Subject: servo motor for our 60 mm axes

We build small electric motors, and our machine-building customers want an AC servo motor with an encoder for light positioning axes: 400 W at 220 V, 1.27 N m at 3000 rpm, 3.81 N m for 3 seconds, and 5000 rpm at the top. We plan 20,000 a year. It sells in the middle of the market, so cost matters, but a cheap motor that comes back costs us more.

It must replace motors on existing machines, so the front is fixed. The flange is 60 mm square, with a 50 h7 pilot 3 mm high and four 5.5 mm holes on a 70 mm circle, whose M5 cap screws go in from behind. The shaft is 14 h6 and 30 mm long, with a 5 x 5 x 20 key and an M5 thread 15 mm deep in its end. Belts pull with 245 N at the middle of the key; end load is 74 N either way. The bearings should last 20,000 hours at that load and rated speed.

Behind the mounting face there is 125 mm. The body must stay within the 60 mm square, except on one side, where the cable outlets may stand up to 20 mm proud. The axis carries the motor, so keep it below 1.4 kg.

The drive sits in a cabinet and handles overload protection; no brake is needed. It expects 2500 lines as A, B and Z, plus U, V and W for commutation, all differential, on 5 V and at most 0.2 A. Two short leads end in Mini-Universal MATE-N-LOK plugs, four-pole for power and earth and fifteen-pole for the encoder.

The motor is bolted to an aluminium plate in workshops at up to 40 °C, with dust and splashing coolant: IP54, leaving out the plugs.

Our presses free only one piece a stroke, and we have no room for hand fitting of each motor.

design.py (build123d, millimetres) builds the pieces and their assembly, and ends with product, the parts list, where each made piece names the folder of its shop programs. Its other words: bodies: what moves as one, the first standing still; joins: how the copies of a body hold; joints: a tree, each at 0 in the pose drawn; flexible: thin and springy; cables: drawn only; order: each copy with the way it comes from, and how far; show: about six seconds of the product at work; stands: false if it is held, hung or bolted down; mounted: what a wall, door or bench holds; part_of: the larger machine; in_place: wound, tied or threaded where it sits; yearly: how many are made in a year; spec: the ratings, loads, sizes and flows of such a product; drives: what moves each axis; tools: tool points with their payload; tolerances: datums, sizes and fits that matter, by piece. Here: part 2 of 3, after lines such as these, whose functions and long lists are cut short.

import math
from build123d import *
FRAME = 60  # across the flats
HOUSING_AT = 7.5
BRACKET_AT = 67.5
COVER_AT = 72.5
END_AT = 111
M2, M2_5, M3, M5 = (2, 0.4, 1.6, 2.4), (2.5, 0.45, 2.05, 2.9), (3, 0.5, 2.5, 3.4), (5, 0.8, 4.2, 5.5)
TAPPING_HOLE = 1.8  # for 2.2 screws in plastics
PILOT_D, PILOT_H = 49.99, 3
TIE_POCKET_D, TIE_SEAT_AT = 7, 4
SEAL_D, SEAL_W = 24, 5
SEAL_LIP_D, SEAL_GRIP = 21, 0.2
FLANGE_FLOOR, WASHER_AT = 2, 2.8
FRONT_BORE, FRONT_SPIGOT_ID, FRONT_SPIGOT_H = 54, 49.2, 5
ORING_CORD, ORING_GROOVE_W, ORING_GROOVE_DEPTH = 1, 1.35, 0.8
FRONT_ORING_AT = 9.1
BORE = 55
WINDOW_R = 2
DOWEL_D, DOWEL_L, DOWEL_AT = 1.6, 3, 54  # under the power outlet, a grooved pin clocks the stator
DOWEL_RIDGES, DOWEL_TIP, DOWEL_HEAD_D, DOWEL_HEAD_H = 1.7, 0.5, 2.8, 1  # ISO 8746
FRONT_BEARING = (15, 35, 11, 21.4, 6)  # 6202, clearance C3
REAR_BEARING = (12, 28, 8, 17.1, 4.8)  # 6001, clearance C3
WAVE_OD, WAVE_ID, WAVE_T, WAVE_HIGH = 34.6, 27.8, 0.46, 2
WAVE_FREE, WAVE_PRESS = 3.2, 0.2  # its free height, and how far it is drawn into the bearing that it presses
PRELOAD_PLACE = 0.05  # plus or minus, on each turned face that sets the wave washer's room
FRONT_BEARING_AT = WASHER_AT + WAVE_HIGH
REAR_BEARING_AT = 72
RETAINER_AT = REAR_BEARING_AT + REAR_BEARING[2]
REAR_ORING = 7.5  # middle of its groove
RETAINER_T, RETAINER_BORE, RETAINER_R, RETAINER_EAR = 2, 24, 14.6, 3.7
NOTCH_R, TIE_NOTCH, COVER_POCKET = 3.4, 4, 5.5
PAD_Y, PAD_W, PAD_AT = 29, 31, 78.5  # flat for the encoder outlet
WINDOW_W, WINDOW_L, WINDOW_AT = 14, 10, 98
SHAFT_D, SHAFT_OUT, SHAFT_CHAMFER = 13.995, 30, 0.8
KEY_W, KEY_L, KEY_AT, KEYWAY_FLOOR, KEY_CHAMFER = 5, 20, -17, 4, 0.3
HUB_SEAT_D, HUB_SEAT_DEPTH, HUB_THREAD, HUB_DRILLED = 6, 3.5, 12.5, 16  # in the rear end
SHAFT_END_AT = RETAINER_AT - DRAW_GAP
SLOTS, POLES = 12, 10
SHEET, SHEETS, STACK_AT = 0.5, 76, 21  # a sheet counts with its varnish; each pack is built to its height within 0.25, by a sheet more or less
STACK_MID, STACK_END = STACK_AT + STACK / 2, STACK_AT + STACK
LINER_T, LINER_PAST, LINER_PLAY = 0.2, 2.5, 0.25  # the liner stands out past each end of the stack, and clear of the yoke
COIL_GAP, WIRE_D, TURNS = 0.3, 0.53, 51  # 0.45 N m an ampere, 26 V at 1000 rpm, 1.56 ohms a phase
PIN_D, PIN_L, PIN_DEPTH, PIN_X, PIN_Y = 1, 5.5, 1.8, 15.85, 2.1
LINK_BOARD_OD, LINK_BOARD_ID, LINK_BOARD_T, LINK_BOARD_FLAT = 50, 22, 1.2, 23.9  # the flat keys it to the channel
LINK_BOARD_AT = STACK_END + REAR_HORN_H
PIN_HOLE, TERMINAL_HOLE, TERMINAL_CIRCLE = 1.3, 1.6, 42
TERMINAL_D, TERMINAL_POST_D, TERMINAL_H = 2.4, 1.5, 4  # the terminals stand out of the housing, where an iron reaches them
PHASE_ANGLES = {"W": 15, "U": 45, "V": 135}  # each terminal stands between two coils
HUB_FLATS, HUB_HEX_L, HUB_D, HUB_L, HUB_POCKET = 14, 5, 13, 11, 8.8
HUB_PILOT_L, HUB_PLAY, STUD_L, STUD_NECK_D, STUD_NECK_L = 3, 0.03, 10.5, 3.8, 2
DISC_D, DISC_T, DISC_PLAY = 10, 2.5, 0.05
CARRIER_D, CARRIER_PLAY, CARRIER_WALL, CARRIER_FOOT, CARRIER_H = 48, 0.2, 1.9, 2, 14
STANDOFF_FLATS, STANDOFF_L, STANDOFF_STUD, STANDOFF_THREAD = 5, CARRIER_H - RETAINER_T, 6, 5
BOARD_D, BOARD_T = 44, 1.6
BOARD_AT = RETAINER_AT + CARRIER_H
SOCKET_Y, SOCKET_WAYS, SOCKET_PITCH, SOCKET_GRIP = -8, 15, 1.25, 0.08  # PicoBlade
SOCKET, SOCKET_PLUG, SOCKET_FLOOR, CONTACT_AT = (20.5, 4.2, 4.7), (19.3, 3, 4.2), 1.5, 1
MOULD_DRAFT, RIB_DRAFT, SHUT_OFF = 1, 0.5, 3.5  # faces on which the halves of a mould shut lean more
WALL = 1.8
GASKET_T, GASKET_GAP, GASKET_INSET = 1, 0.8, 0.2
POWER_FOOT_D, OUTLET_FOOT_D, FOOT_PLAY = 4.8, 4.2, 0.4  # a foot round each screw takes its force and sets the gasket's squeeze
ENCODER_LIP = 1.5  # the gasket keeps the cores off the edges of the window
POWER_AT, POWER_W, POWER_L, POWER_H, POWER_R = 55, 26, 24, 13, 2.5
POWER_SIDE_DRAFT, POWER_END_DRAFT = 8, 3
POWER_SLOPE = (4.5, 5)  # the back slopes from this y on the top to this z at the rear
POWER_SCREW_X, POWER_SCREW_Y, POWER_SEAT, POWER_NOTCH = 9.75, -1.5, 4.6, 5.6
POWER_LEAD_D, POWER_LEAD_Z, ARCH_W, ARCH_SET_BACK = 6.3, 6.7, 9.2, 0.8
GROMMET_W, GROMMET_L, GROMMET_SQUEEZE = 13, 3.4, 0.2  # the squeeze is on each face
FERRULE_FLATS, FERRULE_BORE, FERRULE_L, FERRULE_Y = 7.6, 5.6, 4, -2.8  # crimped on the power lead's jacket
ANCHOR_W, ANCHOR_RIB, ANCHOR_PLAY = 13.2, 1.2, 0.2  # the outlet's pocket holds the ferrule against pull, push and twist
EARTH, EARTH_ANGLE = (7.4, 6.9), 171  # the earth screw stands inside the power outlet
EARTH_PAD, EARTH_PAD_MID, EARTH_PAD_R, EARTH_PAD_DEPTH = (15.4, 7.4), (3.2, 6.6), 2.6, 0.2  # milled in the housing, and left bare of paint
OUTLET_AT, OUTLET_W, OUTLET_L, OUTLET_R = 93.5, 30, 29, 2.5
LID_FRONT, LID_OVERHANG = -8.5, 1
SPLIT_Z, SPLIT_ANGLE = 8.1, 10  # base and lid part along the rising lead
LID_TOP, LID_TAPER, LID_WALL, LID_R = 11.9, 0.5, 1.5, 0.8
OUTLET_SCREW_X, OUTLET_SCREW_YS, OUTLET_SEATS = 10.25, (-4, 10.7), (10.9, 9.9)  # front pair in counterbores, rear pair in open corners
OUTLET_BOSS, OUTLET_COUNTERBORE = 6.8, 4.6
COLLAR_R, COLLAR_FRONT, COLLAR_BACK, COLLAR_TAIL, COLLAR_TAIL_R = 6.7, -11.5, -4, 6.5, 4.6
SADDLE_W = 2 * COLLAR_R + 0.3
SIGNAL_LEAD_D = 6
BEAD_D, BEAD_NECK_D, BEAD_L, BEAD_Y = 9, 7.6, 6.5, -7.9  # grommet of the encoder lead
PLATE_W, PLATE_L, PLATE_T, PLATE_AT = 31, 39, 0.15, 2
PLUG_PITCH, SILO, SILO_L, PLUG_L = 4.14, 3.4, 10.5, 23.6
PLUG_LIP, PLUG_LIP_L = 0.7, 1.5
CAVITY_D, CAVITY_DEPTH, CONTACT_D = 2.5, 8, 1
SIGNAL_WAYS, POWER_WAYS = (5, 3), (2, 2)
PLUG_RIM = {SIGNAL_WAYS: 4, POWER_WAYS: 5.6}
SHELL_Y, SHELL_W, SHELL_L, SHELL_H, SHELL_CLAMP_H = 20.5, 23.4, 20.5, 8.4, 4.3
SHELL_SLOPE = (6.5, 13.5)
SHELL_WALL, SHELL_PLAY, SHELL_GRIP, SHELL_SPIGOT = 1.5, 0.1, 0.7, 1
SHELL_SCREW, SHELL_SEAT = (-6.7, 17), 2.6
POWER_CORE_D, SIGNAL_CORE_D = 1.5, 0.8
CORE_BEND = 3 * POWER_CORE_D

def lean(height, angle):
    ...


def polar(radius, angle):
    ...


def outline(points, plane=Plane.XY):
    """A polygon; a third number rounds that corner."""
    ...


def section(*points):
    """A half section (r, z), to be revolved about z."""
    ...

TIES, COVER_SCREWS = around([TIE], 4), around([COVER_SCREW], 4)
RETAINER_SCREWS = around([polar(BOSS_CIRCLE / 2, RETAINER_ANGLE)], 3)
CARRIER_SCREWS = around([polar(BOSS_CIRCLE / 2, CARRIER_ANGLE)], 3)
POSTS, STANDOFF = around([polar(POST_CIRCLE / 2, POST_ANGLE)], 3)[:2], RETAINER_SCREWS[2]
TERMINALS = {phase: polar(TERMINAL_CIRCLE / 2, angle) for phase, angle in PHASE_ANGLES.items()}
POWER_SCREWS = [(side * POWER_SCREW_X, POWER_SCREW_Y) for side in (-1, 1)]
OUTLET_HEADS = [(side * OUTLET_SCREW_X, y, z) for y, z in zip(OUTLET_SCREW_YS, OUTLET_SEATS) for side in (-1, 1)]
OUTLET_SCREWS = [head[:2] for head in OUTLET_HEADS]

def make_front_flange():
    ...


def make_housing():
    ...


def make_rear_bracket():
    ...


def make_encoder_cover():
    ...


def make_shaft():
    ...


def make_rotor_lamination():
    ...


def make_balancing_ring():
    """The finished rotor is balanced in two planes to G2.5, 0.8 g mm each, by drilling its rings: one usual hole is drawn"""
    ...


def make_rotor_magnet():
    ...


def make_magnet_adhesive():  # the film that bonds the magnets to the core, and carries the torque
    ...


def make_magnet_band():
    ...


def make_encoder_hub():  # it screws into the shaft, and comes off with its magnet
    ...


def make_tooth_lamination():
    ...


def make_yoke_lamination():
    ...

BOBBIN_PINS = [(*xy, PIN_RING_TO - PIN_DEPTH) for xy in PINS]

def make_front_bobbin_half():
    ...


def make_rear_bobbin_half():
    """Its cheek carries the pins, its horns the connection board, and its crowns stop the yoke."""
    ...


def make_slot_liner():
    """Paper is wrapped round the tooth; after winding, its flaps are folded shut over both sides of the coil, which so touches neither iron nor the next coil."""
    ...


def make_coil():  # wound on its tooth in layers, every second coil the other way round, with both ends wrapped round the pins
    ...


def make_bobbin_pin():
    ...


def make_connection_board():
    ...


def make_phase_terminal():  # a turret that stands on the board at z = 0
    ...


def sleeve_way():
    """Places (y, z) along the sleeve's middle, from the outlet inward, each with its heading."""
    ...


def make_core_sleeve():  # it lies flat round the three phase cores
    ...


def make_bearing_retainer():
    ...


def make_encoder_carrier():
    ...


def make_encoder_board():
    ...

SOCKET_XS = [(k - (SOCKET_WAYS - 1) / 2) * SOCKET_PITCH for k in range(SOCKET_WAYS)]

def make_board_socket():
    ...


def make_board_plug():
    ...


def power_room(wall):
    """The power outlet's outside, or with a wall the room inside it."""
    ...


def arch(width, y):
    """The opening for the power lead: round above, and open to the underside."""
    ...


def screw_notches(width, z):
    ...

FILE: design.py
def make_power_outlet():
    pocket = [size + ANCHOR_PLAY + 2 * lean(POWER_LEAD_Z, RIB_DRAFT) for size in (FERRULE_FLATS, FERRULE_L)]
    with BuildPart() as room:
        add(power_room(WALL))
        fillet([e for e in room.edges() if e.center().Z > POWER_SLOPE[1] - WALL and abs(e.tangent_at(0.5).Z) < 0.9], 0.6)
        extrude(screw_notches(POWER_NOTCH + 2 * 1.3, GASKET_GAP), amount=POWER_H, taper=-MOULD_DRAFT, mode=Mode.SUBTRACT)
        with BuildSketch(Plane.XY.offset(GASKET_GAP)):  # a block between the screw bosses anchors the lead
            with Locations((0, FERRULE_Y)):
                Rectangle(ANCHOR_W, pocket[1] + 2 * ANCHOR_RIB)
        extrude(amount=POWER_H, taper=-RIB_DRAFT, mode=Mode.SUBTRACT)
    with BuildPart() as outlet:
        add(power_room(0))
        fillet([e for e in outlet.edges() if e.center().Z > POWER_SLOPE[1] and abs(e.tangent_at(0.5).Z) < 0.9], 1)
        add(room.part, mode=Mode.SUBTRACT)
        extrude(screw_notches(POWER_NOTCH, POWER_SEAT), amount=POWER_H, taper=-MOULD_DRAFT, mode=Mode.SUBTRACT)
        extrude(arch(ARCH_W, -POWER_L / 2), amount=2 * WALL, dir=(0, 1, 0), mode=Mode.SUBTRACT)
        extrude(arch(POWER_LEAD_D + ANCHOR_PLAY, FERRULE_Y), amount=FERRULE_L, both=True, mode=Mode.SUBTRACT)
        with BuildSketch(Plane.XY.offset(GASKET_GAP)):  # the ferrule's pocket
            with Locations((0, FERRULE_Y)):
                Rectangle(*pocket)
        extrude(amount=POWER_H - WALL - GASKET_GAP, taper=RIB_DRAFT, mode=Mode.SUBTRACT)
        with Locations(*POWER_SCREWS):
            Cylinder(POWER_FOOT_D / 2, GASKET_GAP, align=(Align.CENTER, Align.CENTER, Align.MIN))
            Hole(M2_5[3] / 2)
    return outlet.part


def make_power_grommet():
    inside = -POWER_L / 2 + WALL + lean(POWER_H / 2, POWER_END_DRAFT)
    with BuildPart() as grommet:
        extrude(arch(ARCH_W + 2 * GROMMET_SQUEEZE, ARCH_SET_BACK - POWER_L / 2), amount=WALL, dir=(0, 1, 0))
        with BuildSketch(Plane.XZ.offset(-inside)):  # the block behind the wall
            with Locations((0, GASKET_GAP)):
                RectangleRounded(GROMMET_W, POWER_H - WALL + GROMMET_SQUEEZE - GASKET_GAP, 1, align=(Align.CENTER, Align.MIN))
        extrude(amount=-GROMMET_L)
        with Locations(Plane.XZ):
            with Locations((0, POWER_LEAD_Z)):
                Hole(POWER_LEAD_D / 2 - GROMMET_SQUEEZE)
    return grommet.part


def make_lead_ferrule():  # as crimped
    with BuildPart() as ferrule:
        with BuildSketch():
            RegularPolygon(FERRULE_FLATS / 2, 6, major_radius=False, rotation=30)
            Circle(FERRULE_BORE / 2, mode=Mode.SUBTRACT)
        extrude(amount=FERRULE_L / 2, both=True)
    return ferrule.part


def power_gasket_outline():
    """A plate with a notch round each foot."""
    x, y, half, r = POWER_W / 2 - GASKET_INSET, POWER_L / 2 - GASKET_INSET, (POWER_FOOT_D + FOOT_PLAY) / 2, POWER_R - GASKET_INSET
    low, high, end = POWER_SCREW_Y - half, POWER_SCREW_Y + half, POWER_SCREW_X - half
    side = [(x, -y, r), (x, low, 0.5), (end, low, POWER_FOOT_D / 2), (end, high, POWER_FOOT_D / 2), (x, high, 0.5), (x, y, r)]
    return side + [(-x, y, r) for x, y, r in side[::-1]]


def window(width, length, middle=(0, 0), radius=WINDOW_R):
    return [(middle[0] + sx * width / 2, middle[1] + sy * length / 2, radius) for sx, sy in ((1, -1), (1, 1), (-1, 1), (-1, -1))]


POWER_WINDOW, DOWEL_WINDOW = window(*EARTH_PAD, EARTH_PAD_MID, EARTH_PAD_R), DOWEL_HEAD_D + FOOT_PLAY
ENCODER_WINDOW = window(WINDOW_W - 2 * ENCODER_LIP, WINDOW_L - 2 * ENCODER_LIP, (0, WINDOW_AT - OUTLET_AT))
ENCODER_GASKET = window(OUTLET_W - 2 * GASKET_INSET, OUTLET_L - 2 * GASKET_INSET)


def make_power_gasket():
    with BuildPart() as gasket:
        extrude(outline(power_gasket_outline()), amount=GASKET_T)
        extrude(outline(POWER_WINDOW), amount=GASKET_T, mode=Mode.SUBTRACT)
        with Locations((0, DOWEL_AT - POWER_AT)):
            Hole(DOWEL_WINDOW / 2)
    return gasket.part


def make_encoder_gasket():
    with BuildPart() as gasket:
        extrude(outline(ENCODER_GASKET), amount=GASKET_T)
        extrude(outline(ENCODER_WINDOW), amount=GASKET_T, mode=Mode.SUBTRACT)
        with Locations(*OUTLET_SCREWS):
            Hole((OUTLET_FOOT_D + FOOT_PLAY) / 2)
    return gasket.part


SPLIT = Plane((0, 0, SPLIT_Z), x_dir=(1, 0, 0), z_dir=(0, *polar(1, 90 - SPLIT_ANGLE)))  # its y runs back along the encoder lead
LEAD_AXIS = Axis(SPLIT.origin, SPLIT.y_dir)


def lid_outline(plane, wall, inset, overhang=LID_OVERHANG):
    rear = OUTLET_L / 2 + overhang
    with BuildSketch(plane) as sketch:
        with Locations((0, (LID_FRONT + rear) / 2)):
            RectangleRounded(OUTLET_W - 0.6 - 2 * (wall + inset), rear - LID_FRONT - 2 * (wall + inset), OUTLET_R - wall)
    return sketch.sketch


def base_room(wall):
    """The outside of the encoder outlet's base, or with a wall the room inside it."""
    with BuildPart() as room:
        with BuildSketch(Plane.XY.offset(GASKET_GAP)) as foot:
            RectangleRounded(OUTLET_W - 2 * wall, OUTLET_L - 2 * wall, OUTLET_R - wall)
        loft([foot.sketch, lid_outline(SPLIT, wall, 0, 0)], ruled=True)
    return room.part


def lid_room(wall):
    """The outside of the encoder outlet's lid, or with a wall the room inside it."""
    with BuildPart() as room:
        loft([lid_outline(SPLIT, wall, 0), lid_outline(Plane.XY.offset(LID_TOP - wall), wall, LID_TAPER)], ruled=True)
    return room.part


def bead(less=0, past=0):
    """Half section (r, y) of the encoder lead's grommet, with a ridge that keeps it in its seat."""
    neck, ridge, half = (BEAD_NECK_D - less) / 2, (BEAD_D - less) / 2, BEAD_L / 2 + past
    return [(neck, -half), (neck, -2), (ridge, -0.7), (ridge, 0.7), (neck, 2), (neck, half)]


def collar_face():
    return Plane((0, COLLAR_FRONT, SPLIT_Z + 2), z_dir=(0, *polar(1, -3)))


def bead_seat(more=0):
    steps = [(r + more, BEAD_Y + y) for r, y in bead(2 * GROMMET_SQUEEZE, 3)]
    return outline([(0, steps[0][1]), *steps, (0, steps[-1][1])], SPLIT)


def make_encoder_outlet_base():
    middle, long = (COLLAR_FRONT + COLLAR_BACK) / 2, COLLAR_BACK - COLLAR_FRONT
    with BuildPart() as room:
        add(base_room(WALL))
        with BuildSketch(Plane.XY.offset(GASKET_GAP)):  # screw bosses in the corners
            for y, into_wall in zip(OUTLET_SCREW_YS, (0, WALL)):
                with Locations(*[(side * (OUTLET_SCREW_X + WALL), y + into_wall) for side in (-1, 1)]):
                    RectangleRounded(OUTLET_BOSS + 2 * WALL, OUTLET_BOSS + 2 * into_wall, OUTLET_BOSS / 2 - 0.2)
        extrude(amount=2 * SPLIT_Z, taper=-MOULD_DRAFT, mode=Mode.SUBTRACT)
        for width, length in ((OUTLET_W, 2.7), (SADDLE_W + 0.6, OUTLET_L)):  # a bar and a block under the lead
            with BuildSketch(Plane.XY.offset(GASKET_GAP)):
                with Locations((0, COLLAR_BACK)):
                    Rectangle(width, length, align=(Align.CENTER, Align.MAX))
            extrude(amount=2 * SPLIT_Z, taper=-SHUT_OFF, mode=Mode.SUBTRACT)
    with BuildPart() as base:
        add(base_room(0))
        with BuildSketch(Plane.XY.offset(GASKET_GAP)):  # saddle under the lead
            with Locations((0, middle)):
                Rectangle(SADDLE_W, long + 0.3)
        extrude(amount=2 * SPLIT_Z, taper=MOULD_DRAFT)
        split(bisect_by=SPLIT, keep=Keep.BOTTOM)
        add(room.part, mode=Mode.SUBTRACT)
        revolve(bead_seat(), LEAD_AXIS, mode=Mode.SUBTRACT)
        with BuildSketch(Plane.XY.offset(GASKET_GAP)):  # cored from below
            with Locations((0, middle - 0.3)):
                RectangleRounded(SADDLE_W - 1.5, long - 2.5, 1)
        extrude(amount=2.9, taper=MOULD_DRAFT, mode=Mode.SUBTRACT)
        with Locations(*OUTLET_SCREWS):
            Cylinder(OUTLET_FOOT_D / 2, GASKET_GAP, align=(Align.CENTER, Align.CENTER, Align.MIN))
            Cone(M2[3] / 2 + 0.1, M2[3] / 2, SPLIT_Z + 1.5, align=(Align.CENTER, Align.CENTER, Align.MIN), mode=Mode.SUBTRACT)
    return base.part


def make_encoder_outlet_lid():
    with BuildPart() as room:
        add(lid_room(LID_WALL))
        fillet(room.faces().sort_by(Axis.Z)[-1].edges(), 0.6)
        with BuildSketch():
            with Locations(*[(x + math.copysign(2, x), y + math.copysign(2, y)) for x, y in OUTLET_SCREWS]):
                RectangleRounded(OUTLET_BOSS + 4.5, OUTLET_BOSS + 4.5, OUTLET_BOSS / 2)
            with Locations((0, COLLAR_BACK)):
                Rectangle(OUTLET_W, OUTLET_L, align=(Align.CENTER, Align.MAX))
        extrude(amount=3 * SPLIT_Z, mode=Mode.SUBTRACT)
    with BuildPart() as lid:
        add(lid_room(0))
        fillet(lid.faces().sort_by(Axis.Z)[-1].edges(), LID_R)
        # collar round the lead, sinking into the top
        revolve(outline([(0, COLLAR_FRONT - 2), (COLLAR_R, COLLAR_FRONT - 2), (COLLAR_R, COLLAR_BACK), (COLLAR_TAIL_R, COLLAR_TAIL), (0, COLLAR_TAIL)], SPLIT), LEAD_AXIS)
        split(bisect_by=collar_face(), keep=Keep.TOP)
        with Locations(*OUTLET_HEADS[:2]):
            Cylinder(OUTLET_COUNTERBORE / 2, LID_TOP, align=(Align.CENTER, Align.CENTER, Align.MIN), mode=Mode.SUBTRACT)
        with BuildSketch(Plane.XY.offset(OUTLET_SEATS[1])):
            with Locations(*[(x + math.copysign(OUTLET_COUNTERBORE, x), y + OUTLET_COUNTERBORE) for x, y in OUTLET_SCREWS[2:]]):
                RectangleRounded(3 * OUTLET_COUNTERBORE, 3 * OUTLET_COUNTERBORE, OUTLET_COUNTERBORE / 2)
        extrude(amount=LID_TOP, taper=-MOULD_DRAFT, mode=Mode.SUBTRACT)
        split(bisect_by=SPLIT, keep=Keep.TOP)
        add(room.part, mode=Mode.SUBTRACT)
        revolve(bead_seat(), LEAD_AXIS, mode=Mode.SUBTRACT)
        with Locations(*OUTLET_SCREWS):
            Hole(M2[3] / 2)
    return lid.part


def make_encoder_grommet():
    with BuildPart() as grommet:
        revolve(section((SIGNAL_LEAD_D / 2, -BEAD_L / 2), *bead(), (SIGNAL_LEAD_D / 2, BEAD_L / 2)), Axis.Z)
    return grommet.part


# ======== Plugs

def plug_size(ways):
    return [(n - 1) * PLUG_PITCH + PLUG_RIM[ways] for n in ways]


def cavities(ways):
    return [((i - (ways[0] - 1) / 2) * PLUG_PITCH, (k - (ways[1] - 1) / 2) * PLUG_PITCH) for i in range(ways[0]) for k in range(ways[1])]


def plug(ways):
    """A plug with its pins and its latch, which lies on the -z side."""
    wide, thick = plug_size(ways)
    under = -thick / 2
    with BuildPart() as body:
        with BuildSketch(Plane.XZ):
            with Locations(*cavities(ways)):
                RectangleRounded(SILO, SILO, 0.4)  # silos without their keying corners
        extrude(amount=-SILO_L)
        with BuildSketch(Plane.XZ.offset(-SILO_L)):
            RectangleRounded(wide, thick, 0.4)
        extrude(amount=SILO_L - PLUG_L)
        with Locations((0, PLUG_L, 0)):
            Box(wide, PLUG_LIP_L, thick + 2 * PLUG_LIP, align=(Align.CENTER, Align.MAX, Align.CENTER))
        with BuildSketch(Plane.XZ):
            with Locations(*cavities(ways)):
                Circle(CAVITY_D / 2)
                Circle(CONTACT_D / 2, mode=Mode.SUBTRACT)
        extrude(amount=-CAVITY_DEPTH, mode=Mode.SUBTRACT)
        with BuildSketch(Plane.XZ.offset(-PLUG_L)):
            with Locations(*cavities(ways)):
                Circle(CAVITY_D / 2)
        extrude(amount=CAVITY_DEPTH, mode=Mode.SUBTRACT)
        latch = [(4, 2.2), (5.6, 0.7), (6.4, 0.7), (6.4, 1.6), (12, 1.6), (12, 0), (13.4, 0), (13.4, 1.6), (19.5, 2.2), (19.5, 3.8), (16.5, 3.8), (16, 2.9), (4, 2.9)]
        extrude(outline([(y, under - z) for y, z in latch], Plane.YZ), amount=SILO / 2, both=True)
    return body.part


def make_encoder_plug():
    return plug(SIGNAL_WAYS)


def make_power_plug():
    return plug(POWER_WAYS)


def backshell_room():
    """What a backshell half leaves free for the plug's rear and the fanned cores."""
    wide, thick = (size + 2 * SHELL_PLAY for size in plug_size(SIGNAL_WAYS))
    lip, high = PLUG_L - PLUG_LIP_L - SHELL_Y - SHELL_PLAY, thick / 2
    behind, clamp = lip + PLUG_LIP_L + 2 * SHELL_PLAY, SHELL_SLOPE[1] - 1
    steps = [(-1, 0), (clamp + 0.1, 0), (clamp, SHELL_CLAMP_H - SHELL_WALL + 0.3), (SHELL_SLOPE[0] + 0.5, high), (behind, high),
             (behind, high + PLUG_LIP), (lip, high + PLUG_LIP), (lip, high), (-1, high)]
    with BuildPart() as room:
        extrude(outline(steps, Plane.YZ), amount=SHELL_W, both=True)
        with BuildSketch():
            Rectangle(wide + 2 * lean(SHELL_H, 0.6), 4 * SHELL_L)
        extrude(amount=SHELL_H, taper=0.6, mode=Mode.INTERSECT)
        fillet([e for e in room.edges() if e.center().Z > 1 and abs(e.center().X) > wide / 3 and abs(e.tangent_at(0.5).Z) < 0.9], 0.4)
    return room.part


def backshell_outside():
    with BuildPart() as shell:
        with BuildSketch():
            RectangleRounded(SHELL_W, SHELL_L, 0.8, align=(Align.CENTER, Align.MIN))
        extrude(amount=SHELL_H, taper=MOULD_DRAFT)
        side = [(0, 0), (SHELL_L, 0), (SHELL_L - lean(SHELL_CLAMP_H, SHUT_OFF), SHELL_CLAMP_H), (SHELL_SLOPE[1], SHELL_CLAMP_H, 2), (SHELL_SLOPE[0], SHELL_H, 2), (lean(SHELL_H, SHUT_OFF), SHELL_H)]
        extrude(outline(side, Plane.YZ), amount=SHELL_W, both=True, mode=Mode.INTERSECT)
    return shell.part


def make_backshell_half():
    """Two of these close round the encoder plug and squeeze its lead: each takes the head of one screw and the thread of the other."""
    x, y = SHELL_SCREW
    with BuildPart() as shell:
        add(backshell_outside())
        add(backshell_room(), mode=Mode.SUBTRACT)
        with Locations((0, SHELL_L, 0)):
            Cylinder((SIGNAL_LEAD_D - SHELL_GRIP) / 2, SHELL_L, rotation=(90, 0, 0), mode=Mode.SUBTRACT)
        with Locations((x, y, SHELL_CLAMP_H)):
            CounterBoreHole(M2[3] / 2, OUTLET_COUNTERBORE / 2, SHELL_CLAMP_H - SHELL_SEAT)
        with Locations((x, y)):  # the threaded boss of the other half reaches into this recess
            Cylinder(OUTLET_COUNTERBORE / 2, 2 * SHELL_SPIGOT, mode=Mode.SUBTRACT)
        with Locations((-x, y)):
            Cylinder(OUTLET_COUNTERBORE / 2 - SHELL_PLAY, 2 * SHELL_SPIGOT)
            Hole(TAPPING_HOLE / 2)
    return shell.part


# ======== Standard parts

def make_cap_screw(d, length):
    """ISO 4762"""
    head, key = {2.5: (4.5, 2), 3: (5.5, 2.5)}[d]
    with BuildPart() as screw:
        revolve(section((0, -length), (0.38 * d, -length), (d / 2, 0.12 * d - length), (d / 2, 0), (head / 2, 0), (head / 2, 0.9 * d), (head / 2 - 0.08 * d, d), (0, d)), Axis.Z)
        with BuildSketch(Plane.XY.offset(d)):
            RegularPolygon(key / 2, 6, major_radius=False)
        extrude(amount=-0.55 * d, mode=Mode.SUBTRACT)
    return screw.part


def make_pan_screw(d, length, point=0.12):
    """ISO 7045, or with a long point a screw for plastics"""
    head, high = {2: (4, 1.6), 2.2: (4.2, 1.8), 3: (5.6, 2.4)}[d]
    with BuildPart() as screw:
        revolve(section((0, -length), (d / 2 - min(point, 0.4) * d, -length), (d / 2, point * d - length), (d / 2, 0), (head / 2, 0), (head / 2, 0.45 * high), (0.3 * head, high), (0, high)), Axis.Z)
        with BuildSketch(Plane.XY.offset(high)):
            Rectangle(0.5 * head, 0.12 * head)
            Rectangle(0.12 * head, 0.5 * head)
        extrude(amount=-0.6 * high, mode=Mode.SUBTRACT)
    return screw.part


def make_stator_dowel():
    """ISO 8746: a ridge stands up on both sides of each of its three grooves."""
    with BuildPart() as dowel:
        with BuildSketch():
            Circle(DOWEL_D / 2)
            for side in (-17, 17):
                with PolarLocations(DOWEL_RIDGES / 2 - 0.07 * DOWEL_D, 3, side):
                    Circle(0.07 * DOWEL_D)
            with PolarLocations(DOWEL_D / 2, 3):
                Rectangle(0.2 * DOWEL_D, 0.2 * DOWEL_D, rotation=45, mode=Mode.SUBTRACT)
        extrude(amount=DOWEL_TIP - DOWEL_L)
        with Locations((0, 0, DOWEL_TIP / 2 - DOWEL_L)):
            Cone(0.38 * DOWEL_D, 0.49 * DOWEL_D, DOWEL_TIP)
        with BuildSketch(Plane.XZ):
            with BuildLine():
                TangentArc((0, DOWEL_HEAD_H), (DOWEL_HEAD_D / 2, 0), tangent=(1, 0))
                Polyline((DOWEL_HEAD_D / 2, 0), (0, 0), (0, DOWEL_HEAD_H))
            make_face()
        revolve(axis=Axis.Z)
    return dowel.part


def make_screen_standoff():
    stud, pitch = M2_5[0] / 2, M2_5[1]
    with BuildPart() as standoff:
        with BuildSketch():
            RegularPolygon(STANDOFF_FLATS / 2, 6, major_radius=False)
        extrude(amount=STANDOFF_L)
        with Locations((0, 0, STANDOFF_L)):
            Hole(stud, STANDOFF_THREAD)
        revolve(section((0, -STANDOFF_STUD), (stud - 0.6 * pitch, -STANDOFF_STUD), (stud, 0.6 * pitch - STANDOFF_STUD), (stud, 0), (0, 0)), Axis.Z)
    return standoff.part


def make_inner_ring(bearing):
    bore, outside, width, land, ball = bearing
    with BuildPart() as ring:
        revolve(section((bore / 2 + 0.3, 0), (land / 2, 0), (land / 2, width), (bore / 2 + 0.3, width), (bore / 2, width - 0.3), (bore / 2, 0.3)), Axis.Z)
        with Locations((0, 0, width / 2)):
            Torus((bore + outside) / 4, ball / 2 + 0.03, mode=Mode.SUBTRACT)  # raceway
    return ring.part


def make_outer_ring(bearing):
    """Its balls, cage and seals are drawn as one with it"""
    bore, outside, width, land, ball = bearing
    with BuildPart() as ring:
        revolve(section((land / 2 + 0.3, 0), (outside / 2 - 0.3, 0), (outside / 2, 0.3), (outside / 2, width - 0.3), (outside / 2 - 0.3, width), (land / 2 + 0.3, width)), Axis.Z)
        with Locations((0, 0, width / 2)):
            Torus((bore + outside) / 4, ball / 2)  # the row of balls
    return ring.part


def wave(radius):
    rise = (WAVE_HIGH + WAVE_PRESS - WAVE_T) / 2
    return Edge.make_spline([(*polar(radius, a), rise + polar(rise, 3 * a)[0]) for a in range(0, 360, 10)], periodic=True)


def make_wave_washer():
    with BuildPart() as washer:
        extrude(Face.make_surface_from_curves(wave(WAVE_ID / 2), wave(WAVE_OD / 2)), amount=WAVE_T, dir=(0, 0, 1))
    return washer.part


def make_shaft_seal():
    """Rotary shaft seal 14 x 24 x 5, with a dust lip, drawn into its seat and onto the shaft; its air side is at z = 0."""
    r, out, w = SHAFT_D / 2 - SEAL_GRIP, (SEAL_D + SEAL_GRIP) / 2, SEAL_W
    with BuildPart() as seal:
        revolve(section((out - 0.3, 0), (out, 0.4), (out, w - 0.4), (out - 0.3, w), (out - 1.3, w), (out - 1.4, 1.7), (r + 1.5, 1.7), (r + 1.5, w - 0.6), (r + 1, w - 0.2), (r, w - 1.1),
                        (r + 0.8, 1.3), (r, 0.6), (r, 0.3), (r + 1.2, 0.3), (r + 1.6, 0.7), (r + 2.6, 0.7), (r + 3, 0)), Axis.Z)
    return seal.part


def make_oring(outside):
    with BuildPart() as ring:
        Torus((outside - ORING_CORD) / 2, ORING_CORD / 2)
    return ring.part


def make_key():
    """DIN 6885 A"""
    with BuildPart() as key:
        with BuildSketch():
            SlotOverall(KEY_L, KEY_W)
        extrude(amount=KEY_W)
        chamfer(key.faces().sort_by(Axis.Z)[0].edges() + key.faces().sort_by(Axis.Z)[-1].edges(), KEY_CHAMFER)
    return key.part


def make_encoder_magnet():
    with BuildPart() as disc:
        Cylinder(DISC_D / 2, DISC_T, align=(Align.CENTER, Align.CENTER, Align.MIN))
        chamfer(disc.edges().filter_by(GeomType.CIRCLE), 0.2)
    return disc.part


LUG_D, LUG_T, LUG_BARREL, LUG_L = 5.6, 0.8, 2.8, 9  # DIN 46234, M3
LOCK_OD, LOCK_T = 5.6, 1  # DIN 7980, M3


def make_earth_lug():
    with BuildPart() as lug:
        with BuildSketch():
            Circle(LUG_D / 2)
            Rectangle(LUG_L / 2 + 1, LUG_BARREL - 0.6, align=(Align.MIN, Align.CENTER))
            Circle(1.6, mode=Mode.SUBTRACT)
        extrude(amount=LUG_T)
        with BuildSketch(Plane.YZ.offset(LUG_L / 2)):
            with Locations((0, LUG_BARREL / 2 + 0.05)):
                Circle(LUG_BARREL / 2)
                Circle(POWER_CORE_D / 2, mode=Mode.SUBTRACT)
        extrude(amount=LUG_L / 2)
    return lug.part


def make_lock_washer():
    """Pressed flat, as it sits under the screw."""
    with BuildPart() as washer:
        with BuildSketch():
            Circle(LOCK_OD / 2)
            Circle(LOCK_OD / 2 - LOCK_T, mode=Mode.SUBTRACT)
            Rectangle(LOCK_OD, LOCK_T / 4, align=(Align.MAX, Align.CENTER), mode=Mode.SUBTRACT)
        extrude(amount=LOCK_T)
    return washer.part


def make_rating_plate():
    with BuildPart() as plate:
        with BuildSketch():
            RectangleRounded(PLATE_W, PLATE_L, 1, align=(Align.CENTER, Align.MIN))
        extrude(amount=PLATE_T)
    return plate.part


# ======== Places. The motor lies on its underside, with the shaft toward -y.

MOTOR = Location(Plane((0, 0, FRAME / 2), x_dir=(-1, 0, 0), z_dir=(0, 1, 0)))
FORWARD = Rot(180, 0, 0)  # turns a screw's head toward the shaft
POWER_OUTLET = Pos(0, POWER_AT, FRAME)
ENCODER_OUTLET = Pos(0, OUTLET_AT, FRAME / 2 + PAD_Y)
ENCODER_PLUG = Pos(-74, -5, 64) * Rot(0, 0, -24) * Rot(-17, 0, 0) * Rot(0, 85, 0)
POWER_PLUG = Pos(-39, -18, 43) * Rot(10, 0, 0) * Rot(0, 155, 0)
SHELLS = [ENCODER_PLUG * Pos(0, SHELL_Y, 0) * Rot(0, turn, 0) for turn in (0, 180)]


def at(z, xy=(0, 0), angle=0):
    """A place in the motor: z behind the mounting face."""
    return MOTOR * Pos(*xy, z) * Rot(0, 0, angle)


EARTH_LUG = POWER_OUTLET * Pos(*EARTH, -EARTH_PAD_DEPTH) * Rot(0, 0, EARTH_ANGLE)
BOARD_SOCKET = at(BOARD_AT + BOARD_T, (0, SOCKET_Y))
COILS = [at(STACK_MID, angle=360 * k / SLOTS) for k in range(SLOTS)]
LAYERS = [at(STACK_AT + k * SHEET) for k in range(SHEETS)]

if __name__ == "__main__":
    tooth_lamination, yoke_lamination, rotor_lamination = make_tooth_lamination(), make_yoke_lamination(), make_rotor_lamination()
    slot_liner, coil, bobbin_pin, phase_terminal = make_slot_liner(), make_coil(), make_bobbin_pin(), make_phase_terminal()
    rotor_magnet, balancing_ring, backshell_half = make_rotor_magnet(), make_balancing_ring(), make_backshell_half()
    m3x12, m3x45, m2_5x6, m2_5x8 = make_cap_screw(3, 12), make_cap_screw(3, 45), make_cap_screw(2.5, 6), make_cap_screw(2.5, 8)
    m2x14, tapping_screw = make_pan_screw(2, 14), make_pan_screw(2.2, 6.5, 0.8)
    assembly = Compound(children=[
        at(0) * make_front_flange(),  # Front flange-1
        at(HOUSING_AT) * make_housing(),  # Housing-1
        at(BRACKET_AT) * make_rear_bracket(),  # Rear bracket-1
        at(COVER_AT) * make_encoder_cover(),  # Encoder cover-1
        *[at(TIE_SEAT_AT, xy) * FORWARD * m3x12 for xy in TIES],  # Tie screw
        *[at(COVER_AT, xy) * m3x12 for xy in TIES],  # Tie screw
        *[at(END_AT - COVER_POCKET, xy) * m3x45 for xy in COVER_SCREWS],  # Cover screw
        at(FRONT_ORING_AT) * make_oring(FRONT_BORE),  # Front O-ring-1
        at(BRACKET_AT + REAR_ORING) * make_oring(BORE),  # Rear O-ring-1
        at(-PILOT_H) * make_shaft_seal(),  # Shaft seal-1
        at(WASHER_AT) * make_wave_washer(),  # Wave washer-1
        at(FRONT_BEARING_AT) * make_outer_ring(FRONT_BEARING),  # Front bearing outer ring-1
        at(FRONT_BEARING_AT) * make_inner_ring(FRONT_BEARING),  # Front bearing inner ring-1
        at(REAR_BEARING_AT) * make_outer_ring(REAR_BEARING),  # Rear bearing outer ring-1
        at(REAR_BEARING_AT) * make_inner_ring(REAR_BEARING),  # Rear bearing inner ring-1
        at(RETAINER_AT) * make_bearing_retainer(),  # Bearing retainer-1
        *[at(RETAINER_AT + RETAINER_T, xy) * m2_5x6 for xy in RETAINER_SCREWS[:2]],  # Retainer screw
        at(RETAINER_AT + RETAINER_T, STANDOFF) * make_screen_standoff(),  # Screen standoff-1
        *[place * tooth_lamination for place in LAYERS],  # Stator tooth lamination
        *[place * yoke_lamination for place in LAYERS],  # Stator yoke lamination
        at(STACK_AT) * FORWARD * make_front_bobbin_half(),  # Front bobbin half-1
        at(STACK_END) * make_rear_bobbin_half(),  # Rear bobbin half-1
        *[place * slot_liner for place in COILS],  # Slot liner
        *[place * coil for place in COILS],  # Stator coil
        *[at(STACK_END) * Pos(place) * bobbin_pin for place in BOBBIN_PINS],  # Bobbin pin
        at(LINK_BOARD_AT) * make_connection_board(),  # Connection board-1
        *[at(LINK_BOARD_AT + LINK_BOARD_T, xy) * phase_terminal for xy in TERMINALS.values()],  # Phase terminal
        Pos(0, DOWEL_AT, FRAME) * make_stator_dowel(),  # Stator dowel-1
        at(0) * make_core_sleeve(),  # Core sleeve-1
        EARTH_LUG * make_earth_lug(),  # Earth lug-1
        EARTH_LUG * Pos(0, 0, LUG_T) * make_lock_washer(),  # Lock washer-1
        EARTH_LUG * Pos(0, 0, LUG_T + LOCK_T) * make_pan_screw(3, 5),  # Earth screw-1
        at(0) * make_shaft(),  # Shaft-1
        Pos(0, KEY_AT, FRAME / 2 + KEYWAY_FLOOR) * Rot(0, 0, 90) * make_key(),  # Key-1
        *[place * rotor_lamination for place in LAYERS],  # Rotor lamination
        *[place * balancing_ring for place in (at(STACK_AT) * FORWARD, at(STACK_END))],  # Balancing ring

        *[at(STACK_MID, angle=360 * k / POLES) * rotor_magnet for k in range(POLES)],  # Rotor magnet
        at(STACK_MID) * make_magnet_adhesive(),  # Magnet adhesive-1
        at(STACK_MID) * make_magnet_band(),  # Magnet band-1
        at(RETAINER_AT) * make_encoder_hub(),  # Encoder hub-1
        at(RETAINER_AT + HUB_POCKET) * make_encoder_magnet(),  # Encoder magnet-1
        at(RETAINER_AT) * make_encoder_carrier(),  # Encoder carrier-1
        *[at(RETAINER_AT + CARRIER_FOOT, xy) * m2_5x6 for xy in CARRIER_SCREWS],  # Carrier screw
        at(BOARD_AT) * make_encoder_board(),  # Encoder board-1
        *[at(BOARD_AT + BOARD_T, xy) * tapping_screw for xy in POSTS],  # Board screw
        at(BOARD_AT + BOARD_T, STANDOFF) * m2_5x6,  # Screen screw-1
        BOARD_SOCKET * make_board_socket(),  # Board socket-1
        BOARD_SOCKET * Pos(0, 0, SOCKET_FLOOR) * make_board_plug(),  # Board plug-1
        POWER_OUTLET * make_power_gasket(),  # Power gasket-1
        POWER_OUTLET * make_power_grommet(),  # Power grommet-1
        POWER_OUTLET * Pos(0, FERRULE_Y, POWER_LEAD_Z) * Rot(90, 0, 0) * make_lead_ferrule(),  # Lead ferrule-1
        POWER_OUTLET * make_power_outlet(),  # Power outlet-1
        *[POWER_OUTLET * Pos(*xy, POWER_SEAT) * m2_5x8 for xy in POWER_SCREWS],  # Power outlet screw
        ENCODER_OUTLET * make_encoder_gasket(),  # Encoder gasket-1
        ENCODER_OUTLET * make_encoder_outlet_base(),  # Encoder outlet base-1
        ENCODER_OUTLET * SPLIT.location * Pos(0, BEAD_Y, 0) * Rot(90, 0, 0) * make_encoder_grommet(),  # Encoder grommet-1
        ENCODER_OUTLET * make_encoder_outlet_lid(),  # Encoder outlet lid-1
        *[ENCODER_OUTLET * Pos(*head) * m2x14 for head in OUTLET_HEADS],  # Encoder outlet screw
        Pos(0, PLATE_AT, FRAME) * make_rating_plate(),  # Rating plate-1
        POWER_PLUG * make_power_plug(),  # Power plug-1
        ENCODER_PLUG * make_encoder_plug(),  # Encoder plug-1
        *[place * backshell_half for place in SHELLS],  # Backshell half
        *[place * Pos(*SHELL_SCREW, SHELL_SEAT) * tapping_screw for place in SHELLS],  # Backshell screw
    ])


# ======== Leads

# Electrics. The drive stands in a cabinet and is left out; it also holds the fuses, the stop circuit and the overload protection.
# Rail 1: three phases from the drive's 311 V bus, up to 220 V, 2.85 A rated and 9 A peak for 3 s. Power plug 1 to 3, ETFE cores U, V, W of 0.5 mm2 in a glass sleeve,
# three terminals, connection board, twelve coils in star.
# Earth: power plug 4, green core with a loop of slack, ring lug on a bare pad of the housing.
# Rail 2: 5 V from the drive, 0.2 A. Encoder plug 1 to 14, seven twisted pairs, board plug, encoder board: sensor and two line drivers, which send A, B, Z, U, V, W back in pairs.
# Screen (FG): encoder plug 15, the braid of the encoder lead with a sleeved drain wire at each end, board plug 15, a track of its own, brass standoff, rear bracket.
POWER_JACKET_END, SIGNAL_JACKET_END = 0, -2.5  # inside the outlets
CORE_LANES = {"U": [(21, 70)], "V": [(21, 110)], "W": [(18.7, 70), (18.7, 45)]}  # radius and angle behind the connection board: W passes inside the terminal for U
EARTH_LOOP = [(-4.5, 4, 8), (-8.8, 6.2, 5.2), (-5.6, 8.5, 2.4)]  # in the power outlet
SPARE_R, SPARE_BEND = 20, 3  # the spare loop of the encoder cores lets the cover come off with its outlet on
POWER_LOOP = [(-5.5, 31, 68), (-19.5, 27, 70.5), (-34, 35, 67), (-42, 47, 57), (-43.5, 49, 44), (-42.5, 41.5, 34), (-41, 27.5, 32), (-46.5, 9.5, 41.5),
              (-61, -3.5, 41.5), (-79, 0.5, 38), (-91.5, 14, 34.5), (-94.5, 32, 31), (-84.5, 47, 29.5), (-67, 51, 31), (-51, 43.5, 37), (-41, 30, 44.5)]
SIGNAL_LOOP = [(-4, 67.5, 77), (-18, 59, 79.5), (-36, 59.5, 73.5), (-48, 55.5, 64), (-50, 45, 48.5), (-49.5, 31, 45.5), (-49, 15, 49.5), (-53, 0, 52),
               (-64.5, -8, 50.5), (-78, -3.5, 47), (-86.5, 9.5, 43.5), (-90.5, 25, 40), (-87, 41, 36.5), (-73.5, 50, 37), (-59, 45, 43)]


def spot(place, point, way):
    """A point of a cable, and its direction there, from the coordinates of a piece."""
    here = (place * Pos(*point)).position
    ahead = (place * Pos(*point) * Pos(*way)).position
    return ["stator", [round(v, 2) for v in here], [round(v, 3) for v in (ahead - here).normalized()]]


def lead(start, loop, end):
    """A cable through the points of its loop, heading at each from the one before to the one after."""
    points = [Vector(p) for p in (start[-1][1], *loop, end[0][1])]
    return [*start, *[spot(Pos(), p, (p - a).normalized() + (b - p).normalized()) for a, p, b in zip(points, points[1:], points[2:])], *end]


def phase_core(phase, x):
    """From the jacket through the sleeve, and round behind the connection board to its terminal."""
    angle, way = PHASE_ANGLES[phase], sleeve_way()
    side, crest = math.copysign(1, angle - 90), way[-1][0][1] + 1
    lane = [(r, a, crest) for r, a in CORE_LANES[phase]]
    lane.append((TERMINAL_CIRCLE / 2, angle - side * math.degrees(TERMINAL_POST_D / TERMINAL_CIRCLE), LINK_BOARD_AT + LINK_BOARD_T + TERMINAL_H - POWER_CORE_D))
    return [spot(POWER_OUTLET, (-x, POWER_JACKET_END, way[0][0][0] + CORE_BEND - FRAME / 2), (0, 1, 0)), *[spot(MOTOR, (x, *place), (0, *heading)) for place, heading in way],
            *[spot(MOTOR, (*polar(r, a), z), (*polar(1, a + side * 90), 0)) for r, a, z in lane]]


def earth_core():
    """From the jacket in a loop to its lug, so that it is the last core to come tight."""
    loop = [(POWER_OUTLET * Pos(point)).position for point in EARTH_LOOP]
    return lead([spot(POWER_OUTLET, (0, POWER_JACKET_END, POWER_LEAD_Z + POWER_CORE_D - 0.3), (0, 1, 0))], loop, [spot(EARTH_LUG, (LUG_L - 1, 0, LUG_BARREL / 2 + 0.05), (-1, 0, 0))])


def signal_core(k):
    """From the jacket down through the window, half round the cover behind the encoder board, and up into its plug."""
    x, layer = (k // 3 - 2) * SIGNAL_CORE_D, (k % 3 - 1) * SIGNAL_CORE_D
    radius, z = SPARE_R + 2 * SIGNAL_CORE_D - x, BOARD_AT + BOARD_T + SOCKET_FLOOR + SOCKET_PLUG[2] + SPARE_BEND + SIGNAL_CORE_D + layer
    leave = -math.degrees(math.acos((SOCKET_XS[k] + SPARE_BEND) / (radius - SPARE_BEND)))
    centre = Vector(polar(radius - SPARE_BEND, leave))
    loop = [(Vector(polar(radius, a)), a) for a in (35, -15, leave)] + [(centre + Vector(polar(SPARE_BEND, a)), a) for a in (leave / 2 - 90, -180)]
    return [spot(ENCODER_OUTLET * SPLIT.location, (-x, SIGNAL_JACKET_END, layer), (0, 1, 0)), spot(MOTOR, (x, PAD_Y, WINDOW_AT + layer), (0, -1, 0.2)),
            *[spot(MOTOR, (p.X, p.Y, z), (*polar(1, a - 90), 0)) for p, a in loop], spot(MOTOR, (SOCKET_XS[k], SOCKET_Y - SPARE_BEND, z), (0, 1, 0)),
            *[spot(BOARD_SOCKET, (SOCKET_XS[k], 0, SOCKET_FLOOR + z), (0, 0, -1)) for z in (SOCKET_PLUG[2], CONTACT_AT)]]


def fanned(place, ways, jacket, share):
    """Cores from the end of a jacket into the cavities of a plug."""
    return [[spot(place, (x * share, jacket, z * share), (0, -1, 0)), *[spot(place, (x, PLUG_L - depth, z), (0, -1, 0)) for depth in (0.5, CAVITY_DEPTH)]] for x, z in cavities(ways)]


POWER_STRIP, SIGNAL_STRIP = PLUG_L + 7, SHELL_Y + SHELL_SLOPE[1]  # where the jackets end behind the plugs
COLOURS = ["red plastic", "white plastic", "blue plastic", "green plastic"]
POWER_CORES = [phase_core("U", POWER_CORE_D), phase_core("V", -POWER_CORE_D), phase_core("W", 0), earth_core()]
cables = [
    {"d": POWER_LEAD_D, "finish": "black rubber", "through": lead(
        [spot(POWER_OUTLET, (0, y, POWER_LEAD_Z), (0, -1, 0)) for y in (POWER_JACKET_END, -POWER_L / 2)], POWER_LOOP, [spot(POWER_PLUG, (0, POWER_STRIP, 0), (0, -1, 0))])},
    {"d": SIGNAL_LEAD_D, "finish": "black rubber", "through": lead(
        [spot(ENCODER_OUTLET * SPLIT.location, (0, y, 0), (0, -1, 0)) for y in (SIGNAL_JACKET_END, COLLAR_FRONT)], SIGNAL_LOOP,
        [spot(ENCODER_PLUG, (0, y, 0), (0, -1, 0)) for y in (SHELL_Y + SHELL_L, SIGNAL_STRIP)])},
    *[{"d": POWER_CORE_D, "finish": colour, "through": core} for cores in (POWER_CORES, fanned(POWER_PLUG, POWER_WAYS, POWER_STRIP, 0.5)) for core, colour in zip(cores, COLOURS)],
    *[{"d": SIGNAL_CORE_D, "finish": COLOURS[k % 4], "through": signal_core(k)} for k in range(SOCKET_WAYS)],
    *[{"d": SIGNAL_CORE_D, "finish": COLOURS[k % 4], "through": core} for k, core in enumerate(fanned(ENCODER_PLUG, SIGNAL_WAYS, SIGNAL_STRIP, SIGNAL_CORE_D / PLUG_PITCH))],
]


# ======== Product

def copies(name, count, first=1):
    return [f"{name}-{k}" for k in range(first, first + count)]


def put(names, way, travel):
    return {"put": [names] if isinstance(names, str) else names, "from": list(way), "travel": travel}


def thread(male, screw, start, end):
    return {"male": male, "d": screw[0], "pitch": screw[1], "from": [0, 0, start], "to": [0, 0, end]}


def fit(diameter, z, size, **more):
    """A toleranced diameter about a piece's axis."""
    return {"at": [diameter / 2, 0, z], "size": size, **more}


def preload_face(*point, place=PRELOAD_PLACE):
    """A toleranced face among those that set the wave washer's room."""
    return {"at": list(point), "place": place}


def radial(angle):
    x, y = polar(1, angle)
    return -x, 0, y


def way_of(place, way):
    return spot(place, (0, 0, 0), way)[2]


FRONT, REAR, ABOVE = (0, -1, 0), (0, 1, 0), (0, 0, 1)
TEETH, YOKES, CORES = copies("Stator tooth lamination", SHEETS), copies("Stator yoke lamination", SHEETS), copies("Rotor lamination", SHEETS)
MAGNETS, LINERS, HALVES = copies("Rotor magnet", POLES), copies("Slot liner", SLOTS), ["Front bobbin half-1", "Rear bobbin half-1"]
FRONT_RINGS, REAR_RINGS = [[f"{end} bearing {ring} ring-1" for ring in ("inner", "outer")] for end in ("Front", "Rear")]
LOCKED = [("Tie screw", 8, "Housing-1"), ("Cover screw", 4, "Housing-1"), ("Power outlet screw", 2, "Housing-1"), ("Encoder outlet screw", 4, "Encoder cover-1"),
          ("Retainer screw", 2, "Rear bracket-1"), ("Carrier screw", 3, "Rear bracket-1"), ("Screen standoff", 1, "Rear bracket-1"), ("Screen screw", 1, "Screen standoff-1")]
FRONT_BEARING_NAME, REAR_BEARING_NAME = [f"deep groove ball bearing {number}-2RZ C3, {d} x {outside} x {width}, sealed, grease for 150 C"
                                         for number, (d, outside, width, _, _) in ((6202, FRONT_BEARING), (6001, REAR_BEARING))]
RATED_TORQUE, PEAK_TORQUE, RATED_RPM, TOP_RPM = 1.27, 3.81, 3000, 5000
RADIAL_LOAD, AXIAL_LOAD = 245, 74
AXIS_Z = FRAME / 2

product = {
    "name": "AC servo motor with encoder, 60 mm flange, 400 W",
    "yearly": 20000,
    "pieces": {
        "Front flange": {"folder": "front_flange", "material": "aluminium A380", "finish": "aluminium", "inside": "black paint"},  # only the turned faces are bright: the pilot's face and the four sides are black too
        "Housing": {"folder": "housing", "material": "aluminium 6063-T6", "finish": "black paint"},
        "Rear bracket": {"folder": "rear_bracket", "material": "aluminium A380", "finish": "black paint"},
        "Encoder cover": {"folder": "encoder_cover", "material": "aluminium A380", "finish": "black paint"},
        "Shaft": {"folder": "shaft", "material": "steel C45", "finish": "bright steel", "threads": [thread(False, M5, SHAFT_END_AT - HUB_SEAT_DEPTH, SHAFT_END_AT - HUB_THREAD)]},
        "Stator tooth lamination": {"folder": "tooth_lamination", "material": "electrical steel M400-50A", "finish": "steel"},
        "Stator yoke lamination": {"folder": "yoke_lamination", "material": "electrical steel M400-50A", "finish": "steel"},
        "Rotor lamination": {"folder": "rotor_lamination", "material": "electrical steel M400-50A", "finish": "steel"},
        "Balancing ring": {"folder": "balancing_ring", "material": "brass C260", "finish": "brass"},
        "Front bobbin half": {"folder": "front_bobbin_half", "material": "PPS-GF40", "finish": "#b9a47c plastic"},
        "Rear bobbin half": {"folder": "rear_bobbin_half", "material": "PPS-GF40", "finish": "#b9a47c plastic"},
        "Connection board": {"folder": "connection_board", "material": "FR4", "finish": "green plastic"},
        "Bearing retainer": {"folder": "bearing_retainer", "material": "steel DC01", "finish": "zinc steel"},
        "Encoder hub": {"folder": "encoder_hub", "material": "brass C360", "finish": "brass", "threads": [thread(True, M5, -HUB_PILOT_L - STUD_NECK_L, -STUD_L)]},
        "Encoder carrier": {"folder": "encoder_carrier", "material": "PBT-GF30", "finish": "black plastic"},
        "Encoder board": {"folder": "encoder_board", "material": "FR4", "finish": "green plastic"},
        "Power outlet": {"folder": "power_outlet", "material": "PBT-GF30 V0", "finish": "black plastic"},
        "Power grommet": {"folder": "power_grommet", "material": "rubber NBR", "finish": "black rubber"},
        "Power gasket": {"folder": "power_gasket", "material": "rubber NBR", "finish": "black rubber"},
        "Encoder outlet base": {"folder": "encoder_outlet_base", "material": "PBT-GF30", "finish": "black plastic"},
        "Encoder outlet lid": {"folder": "encoder_outlet_lid", "material": "PBT-GF30", "finish": "black plastic"},
        "Encoder grommet": {"folder": "encoder_grommet", "material": "rubber NBR", "finish": "black rubber"},
        "Encoder gasket": {"folder": "encoder_gasket", "material": "rubber NBR", "finish": "black rubber"},
        "Backshell half": {"folder": "backshell_half", "material": "PA6-GF30", "finish": "black plastic"},
        "Stator coil": {"bought": f"enamelled copper winding wire {WIRE_D} mm, grade 2, class F, {TURNS} turns", "material": "copper", "finish": "copper", "grams": 9.9},
        "Slot liner": {"bought": f"aramid insulating paper from the roll, {LINER_T} mm, class H, 6 kV", "material": "aramid paper", "finish": "#efe6c8 plastic", "grams": 0.35, "flexible": True},
        "Bobbin pin": {"bought": f"tinned brass coil former pin {PIN_D} x {PIN_L}, waisted", "material": "brass", "finish": "tin", "grams": 0.035},
        "Phase terminal": {"bought": f"tinned brass turret solder terminal {TERMINAL_D} x {TERMINAL_H}, for a hole of {TERMINAL_HOLE}, 15 A", "material": "brass", "finish": "tin", "grams": 0.12},
        "Core sleeve": {"bought": "silicone-coated glass sleeving, bore 3.5, wall 0.3, class H, 2.5 kV", "material": "silicone", "finish": "white rubber", "grams": 0.1},
        "Lead ferrule": {"bought": f"brass crimp ferrule for the strain relief of a {POWER_LEAD_D} mm lead, {FERRULE_L} long, hexagon crimp", "material": "brass", "finish": "brass", "grams": 0.85},
        "Stator dowel": {"bought": "grooved pin 1.6 x 3, round head, steel, ISO 8746", "material": "mild steel", "finish": "zinc steel", "grams": 0.076},
        "Screen standoff": {"bought": "male-female hexagon standoff M2.5 x 12 + 6, 5 across flats, brass", "material": "brass", "finish": "brass", "grams": 2.24,
                            "threads": [thread(True, M2_5, 0, -STANDOFF_STUD), thread(False, M2_5, STANDOFF_L, STANDOFF_L - STANDOFF_THREAD)]},
        "Rotor magnet": {"bought": "sintered NdFeB loaf magnet N48SH, 37.5 x 7.5 x 2.9, nickel plated", "material": "neodymium", "finish": "nickel", "grams": 5.8},
        "Magnet adhesive": {"bought": "heat-curing epoxy resin for bonding magnets, 180 C", "material": "resin", "finish": "grey plastic", "grams": 0.2},
        "Magnet band": {"bought": "resin-bonded glass banding tape 0.2 mm", "material": "glass fibre", "finish": "#c9b977 plastic", "grams": 1.4},
        "Encoder magnet": {"bought": "NdFeB disc magnet N35SH, 10 x 2.5, diametrically magnetised, nickel plated", "material": "neodymium", "finish": "nickel", "grams": 1.5},
        "Front bearing inner ring": {"bought": FRONT_BEARING_NAME, "material": "bearing steel 100Cr6", "finish": "bright steel", "grams": 12},
        "Front bearing outer ring": {"bought": FRONT_BEARING_NAME, "material": "bearing steel 100Cr6", "finish": "bright steel", "grams": 33},
        "Rear bearing inner ring": {"bought": REAR_BEARING_NAME, "material": "bearing steel 100Cr6", "finish": "bright steel", "grams": 6},
        "Rear bearing outer ring": {"bought": REAR_BEARING_NAME, "material": "bearing steel 100Cr6", "finish": "bright steel", "grams": 16},
        "Wave washer": {"bought": f"wave spring washer for bearing 6202, {WAVE_OD} x {WAVE_ID} x {WAVE_T}, free height {WAVE_FREE}, 110 N at {WAVE_HIGH}",
                        "material": "spring steel", "finish": "bright steel", "grams": 1.2, "flexible": True},
        "Shaft seal": {"bought": "rotary shaft seal 14 x 24 x 5, type AS, nbr", "material": "rubber", "finish": "black rubber", "grams": 2.7},
        "Front O-ring": {"bought": "ORING 52x1"},
        "Rear O-ring": {"bought": "ORING 53x1"},
        "Key": {"bought": "parallel key DIN6885 A 5 x 5 x 20, steel C45", "material": "steel C45", "finish": "bright steel", "grams": 3.71},
        "Tie screw": {"bought": "ISO4762 M3x12", "finish": "nickel"},
        "Cover screw": {"bought": "ISO4762 M3x45", "finish": "nickel"},
        "Retainer screw": {"bought": "ISO4762 M2.5x6", "finish": "nickel"},
        "Carrier screw": {"bought": "ISO4762 M2.5x6", "finish": "nickel"},
        "Power outlet screw": {"bought": "ISO4762 M2.5x8", "finish": "nickel"},
        "Encoder outlet screw": {"bought": "ISO7045 M2x14", "finish": "nickel"},
        "Earth screw": {"bought": "ISO7045 M3x5", "finish": "nickel"},
        "Screen screw": {"bought": "ISO4762 M2.5x6", "finish": "nickel"},
        "Lock washer": {"bought": "spring lock washer M3, DIN 7980, square section, 3.1 x 5.6 x 1", "material": "spring steel", "finish": "zinc steel", "grams": 0.1},
        "Board screw": {"bought": "TAPPING 2.2x6.5"},
        "Backshell screw": {"bought": "TAPPING 2.2x6.5", "finish": "blackened steel"},
        "Earth lug": {"bought": "bare ring terminal DIN 46234, 0.5 to 1 mm2, M3", "material": "copper, tinned", "finish": "tin", "grams": 0.4},
        "Board socket": {"bought": "PicoBlade 53398-1571 header, 15 poles, 1.25 mm, 1 A", "material": "PA6", "finish": "white plastic", "grams": 0.5},
        "Board plug": {"bought": "PicoBlade 51021-1500 keyed plug with crimp contacts, 15 poles, 1 A", "material": "PA6", "finish": "white plastic", "grams": 0.4},
        "Power plug": {"bought": "Mini-Universal MATE-N-LOK plug with crimp pins, 4 poles, 600 V 9 A", "material": "PA6 V0", "finish": "black plastic", "grams": 2.5},
        "Encoder plug": {"bought": "Mini-Universal MATE-N-LOK plug with crimp pins, 15 poles", "material": "PA6 V0", "finish": "black plastic", "grams": 8},
        "Rating plate": {"bought": "self-adhesive silver polyester label 31 x 39, printed with the ratings and the hot-surface symbol ISO 7010 W017", "material": "PET", "finish": "#aeb6c4 plastic", "grams": 0.25},
    },
    "bodies": {
        "stator": ["Front flange-1", "Housing-1"],
        "rotor": ["Shaft-1", "Key-1", *CORES, *MAGNETS, "Magnet adhesive-1", "Magnet band-1", *copies("Balancing ring", 2), FRONT_RINGS[0], REAR_RINGS[0], "Encoder hub-1", "Encoder magnet-1"],
    },
    "joins": [
        *[[a, b, "glue"] for stack in (TEETH, YOKES, CORES) for a, b in zip(stack, stack[1:])],  # their bonding varnish is baked under pressure
        *[[tooth, yoke, "press"] for tooth, yoke in zip(TEETH, YOKES)],  # shrunk on
        *[[yoke, "Housing-1", "press"] for yoke in YOKES],  # shrunk in
        ["Stator dowel-1", "Housing-1", "press"],
        [HALVES[0], TEETH[0], "glue"], [HALVES[1], TEETH[-1], "glue"], *[[liner, half, "glue"] for liner in LINERS for half in HALVES],  # by the stator's dip in varnish
        *[[f"Stator coil-{k + 1}", liner, "linked"] for k, liner in enumerate(LINERS)],
        *[join for k, pin in enumerate(copies("Bobbin pin", 2 * SLOTS))
          for join in ([HALVES[1], pin, "overmould"], [pin, f"Stator coil-{k // 2 + 1}", "solder"], [pin, "Connection board-1", "solder"])],
        *[[terminal, "Connection board-1", "solder"] for terminal in copies("Phase terminal", 3)],
        *[[name, "Shaft-1", "press"] for name in (*CORES, *copies("Balancing ring", 2), FRONT_RINGS[0], REAR_RINGS[0], "Key-1")],
        *[[name, "Magnet adhesive-1", "glue"] for name in (*CORES[1:-1], *MAGNETS)],
        *[[magnet, "Magnet band-1", "glue"] for magnet in MAGNETS],
        ["Encoder magnet-1", "Encoder hub-1", "glue"],
        # Medium thread lock, which hand tools undo; it also seals the outlets' screw holes, which are tapped through
        ["Encoder hub-1", "Shaft-1", "glue"],
        *[[screw, tapped, "glue"] for name, count, tapped in LOCKED for screw in copies(name, count)],
        ["Rear bracket-1", "Housing-1", "glue"],  # a flange sealant that stays soft closes the joint face, and the tie screws hold it
        ["Shaft seal-1", "Front flange-1", "press"],
        ["Board socket-1", "Encoder board-1", "solder"],
        ["Board plug-1", "Board socket-1", "press"],  # a friction lock, pulled by hand
        ["Encoder outlet lid-1", "Encoder outlet base-1", "glue"],  # a sealant that stays soft closes the split, and the screws hold it
        ["Rating plate-1", "Housing-1", "glue"],
    ],
    "joints": [{"name": "shaft", "type": "hinge", "on": "stator", "moves": "rotor", "at": [0, 0, AXIS_Z], "axis": [0, -1, 0]}],
    "drives": [{"joint": "shaft", "by": ["Stator coil-1", "Rotor magnet-1"], "rated": RATED_TORQUE, "peak": PEAK_TORQUE, "speed": TOP_RPM * 6, "brake": False}],  # all twelve coils and ten magnets
    "tools": [{"on": "Shaft-1", "at": [0, KEY_AT, AXIS_Z], "payload_kg": round(RADIAL_LOAD / 9.81)}],  # the side load that the shaft may take, as a weight
    "cables": cables,
    # Gaskets, grommets, ferrule, sleeve and the encoder outlet's base are threaded on their leads first, and the encoder lead passes the cover's window
    # before it is plugged in. The plugs, the earth lug and the ferrule are crimped to their leads
    "order": [
        *[{"group": name, "steps": [{"put": stack[:1]}, *[put(sheet, REAR, 5) for sheet in stack[1:]]]} for name, stack in (("yoke", YOKES), ("rotor core", CORES))],  # on stacking pins
        {"group": "rear half", "steps": [{"put": copies("Bobbin pin", 2 * SLOTS)}, put(HALVES[1], FRONT, 8)]},  # moulded round its pins
        {"group": "connection board", "steps": [{"put": ["Connection board-1"]}, put(copies("Phase terminal", 3), REAR, 5)]},
        {"group": "wound stator", "steps": [
            {"put": TEETH[:1]}, *[put(name, REAR, 5) for name in TEETH[1:]], put(HALVES[0], FRONT, 8), put("@rear half", REAR, 8),
            *[{"put": [name], "in_place": "wound"} for k, liner in enumerate(LINERS) for name in (liner, f"Stator coil-{k + 1}")],
            put("@yoke", FRONT, 50),  # at 150 C it slides over the front horns, up to the rear crowns, with its groove at the channel
            put("@connection board", REAR, 8)]},  # then soldered, and dipped in varnish with the terminals capped
        {"group": "wound rotor", "steps": [
            {"put": ["Shaft-1"]}, put("Balancing ring-1", REAR, 70), put("@rotor core", REAR, 70), {"put": ["Magnet adhesive-1"], "in_place": "poured"},
            *[put(name, radial(360 * k / POLES), 8) for k, name in enumerate(MAGNETS)], put("Balancing ring-2", REAR, 30),
            {"put": ["Magnet band-1"], "in_place": "wound"},  # then cured, balanced and magnetised
            put(FRONT_RINGS, FRONT, 50)]},
        {"group": "rotor in flange", "steps": [{"put": ["Front flange-1"]}, put("Front O-ring-1", REAR, 8), put("Wave washer-1", REAR, 15), put("@wound rotor", REAR, 50)]},
        {"group": "bracket", "steps": [
            {"put": ["Rear bracket-1"]}, put("Rear O-ring-1", REAR, 10), put(REAR_RINGS, REAR, 18),
            put("Bearing retainer-1", REAR, 10), put(copies("Retainer screw", 2), REAR, 15), put("Screen standoff-1", REAR, 15)]},
        {"group": "encoder board", "steps": [{"put": ["Encoder board-1"]}, put("Board socket-1", REAR, 5)]},
        {"put": ["Housing-1"]},
        put("Stator dowel-1", ABOVE, 8),
        put("@wound stator", REAR, 60),  # the housing is at 180 C
        put("Power gasket-1", ABOVE, 5),
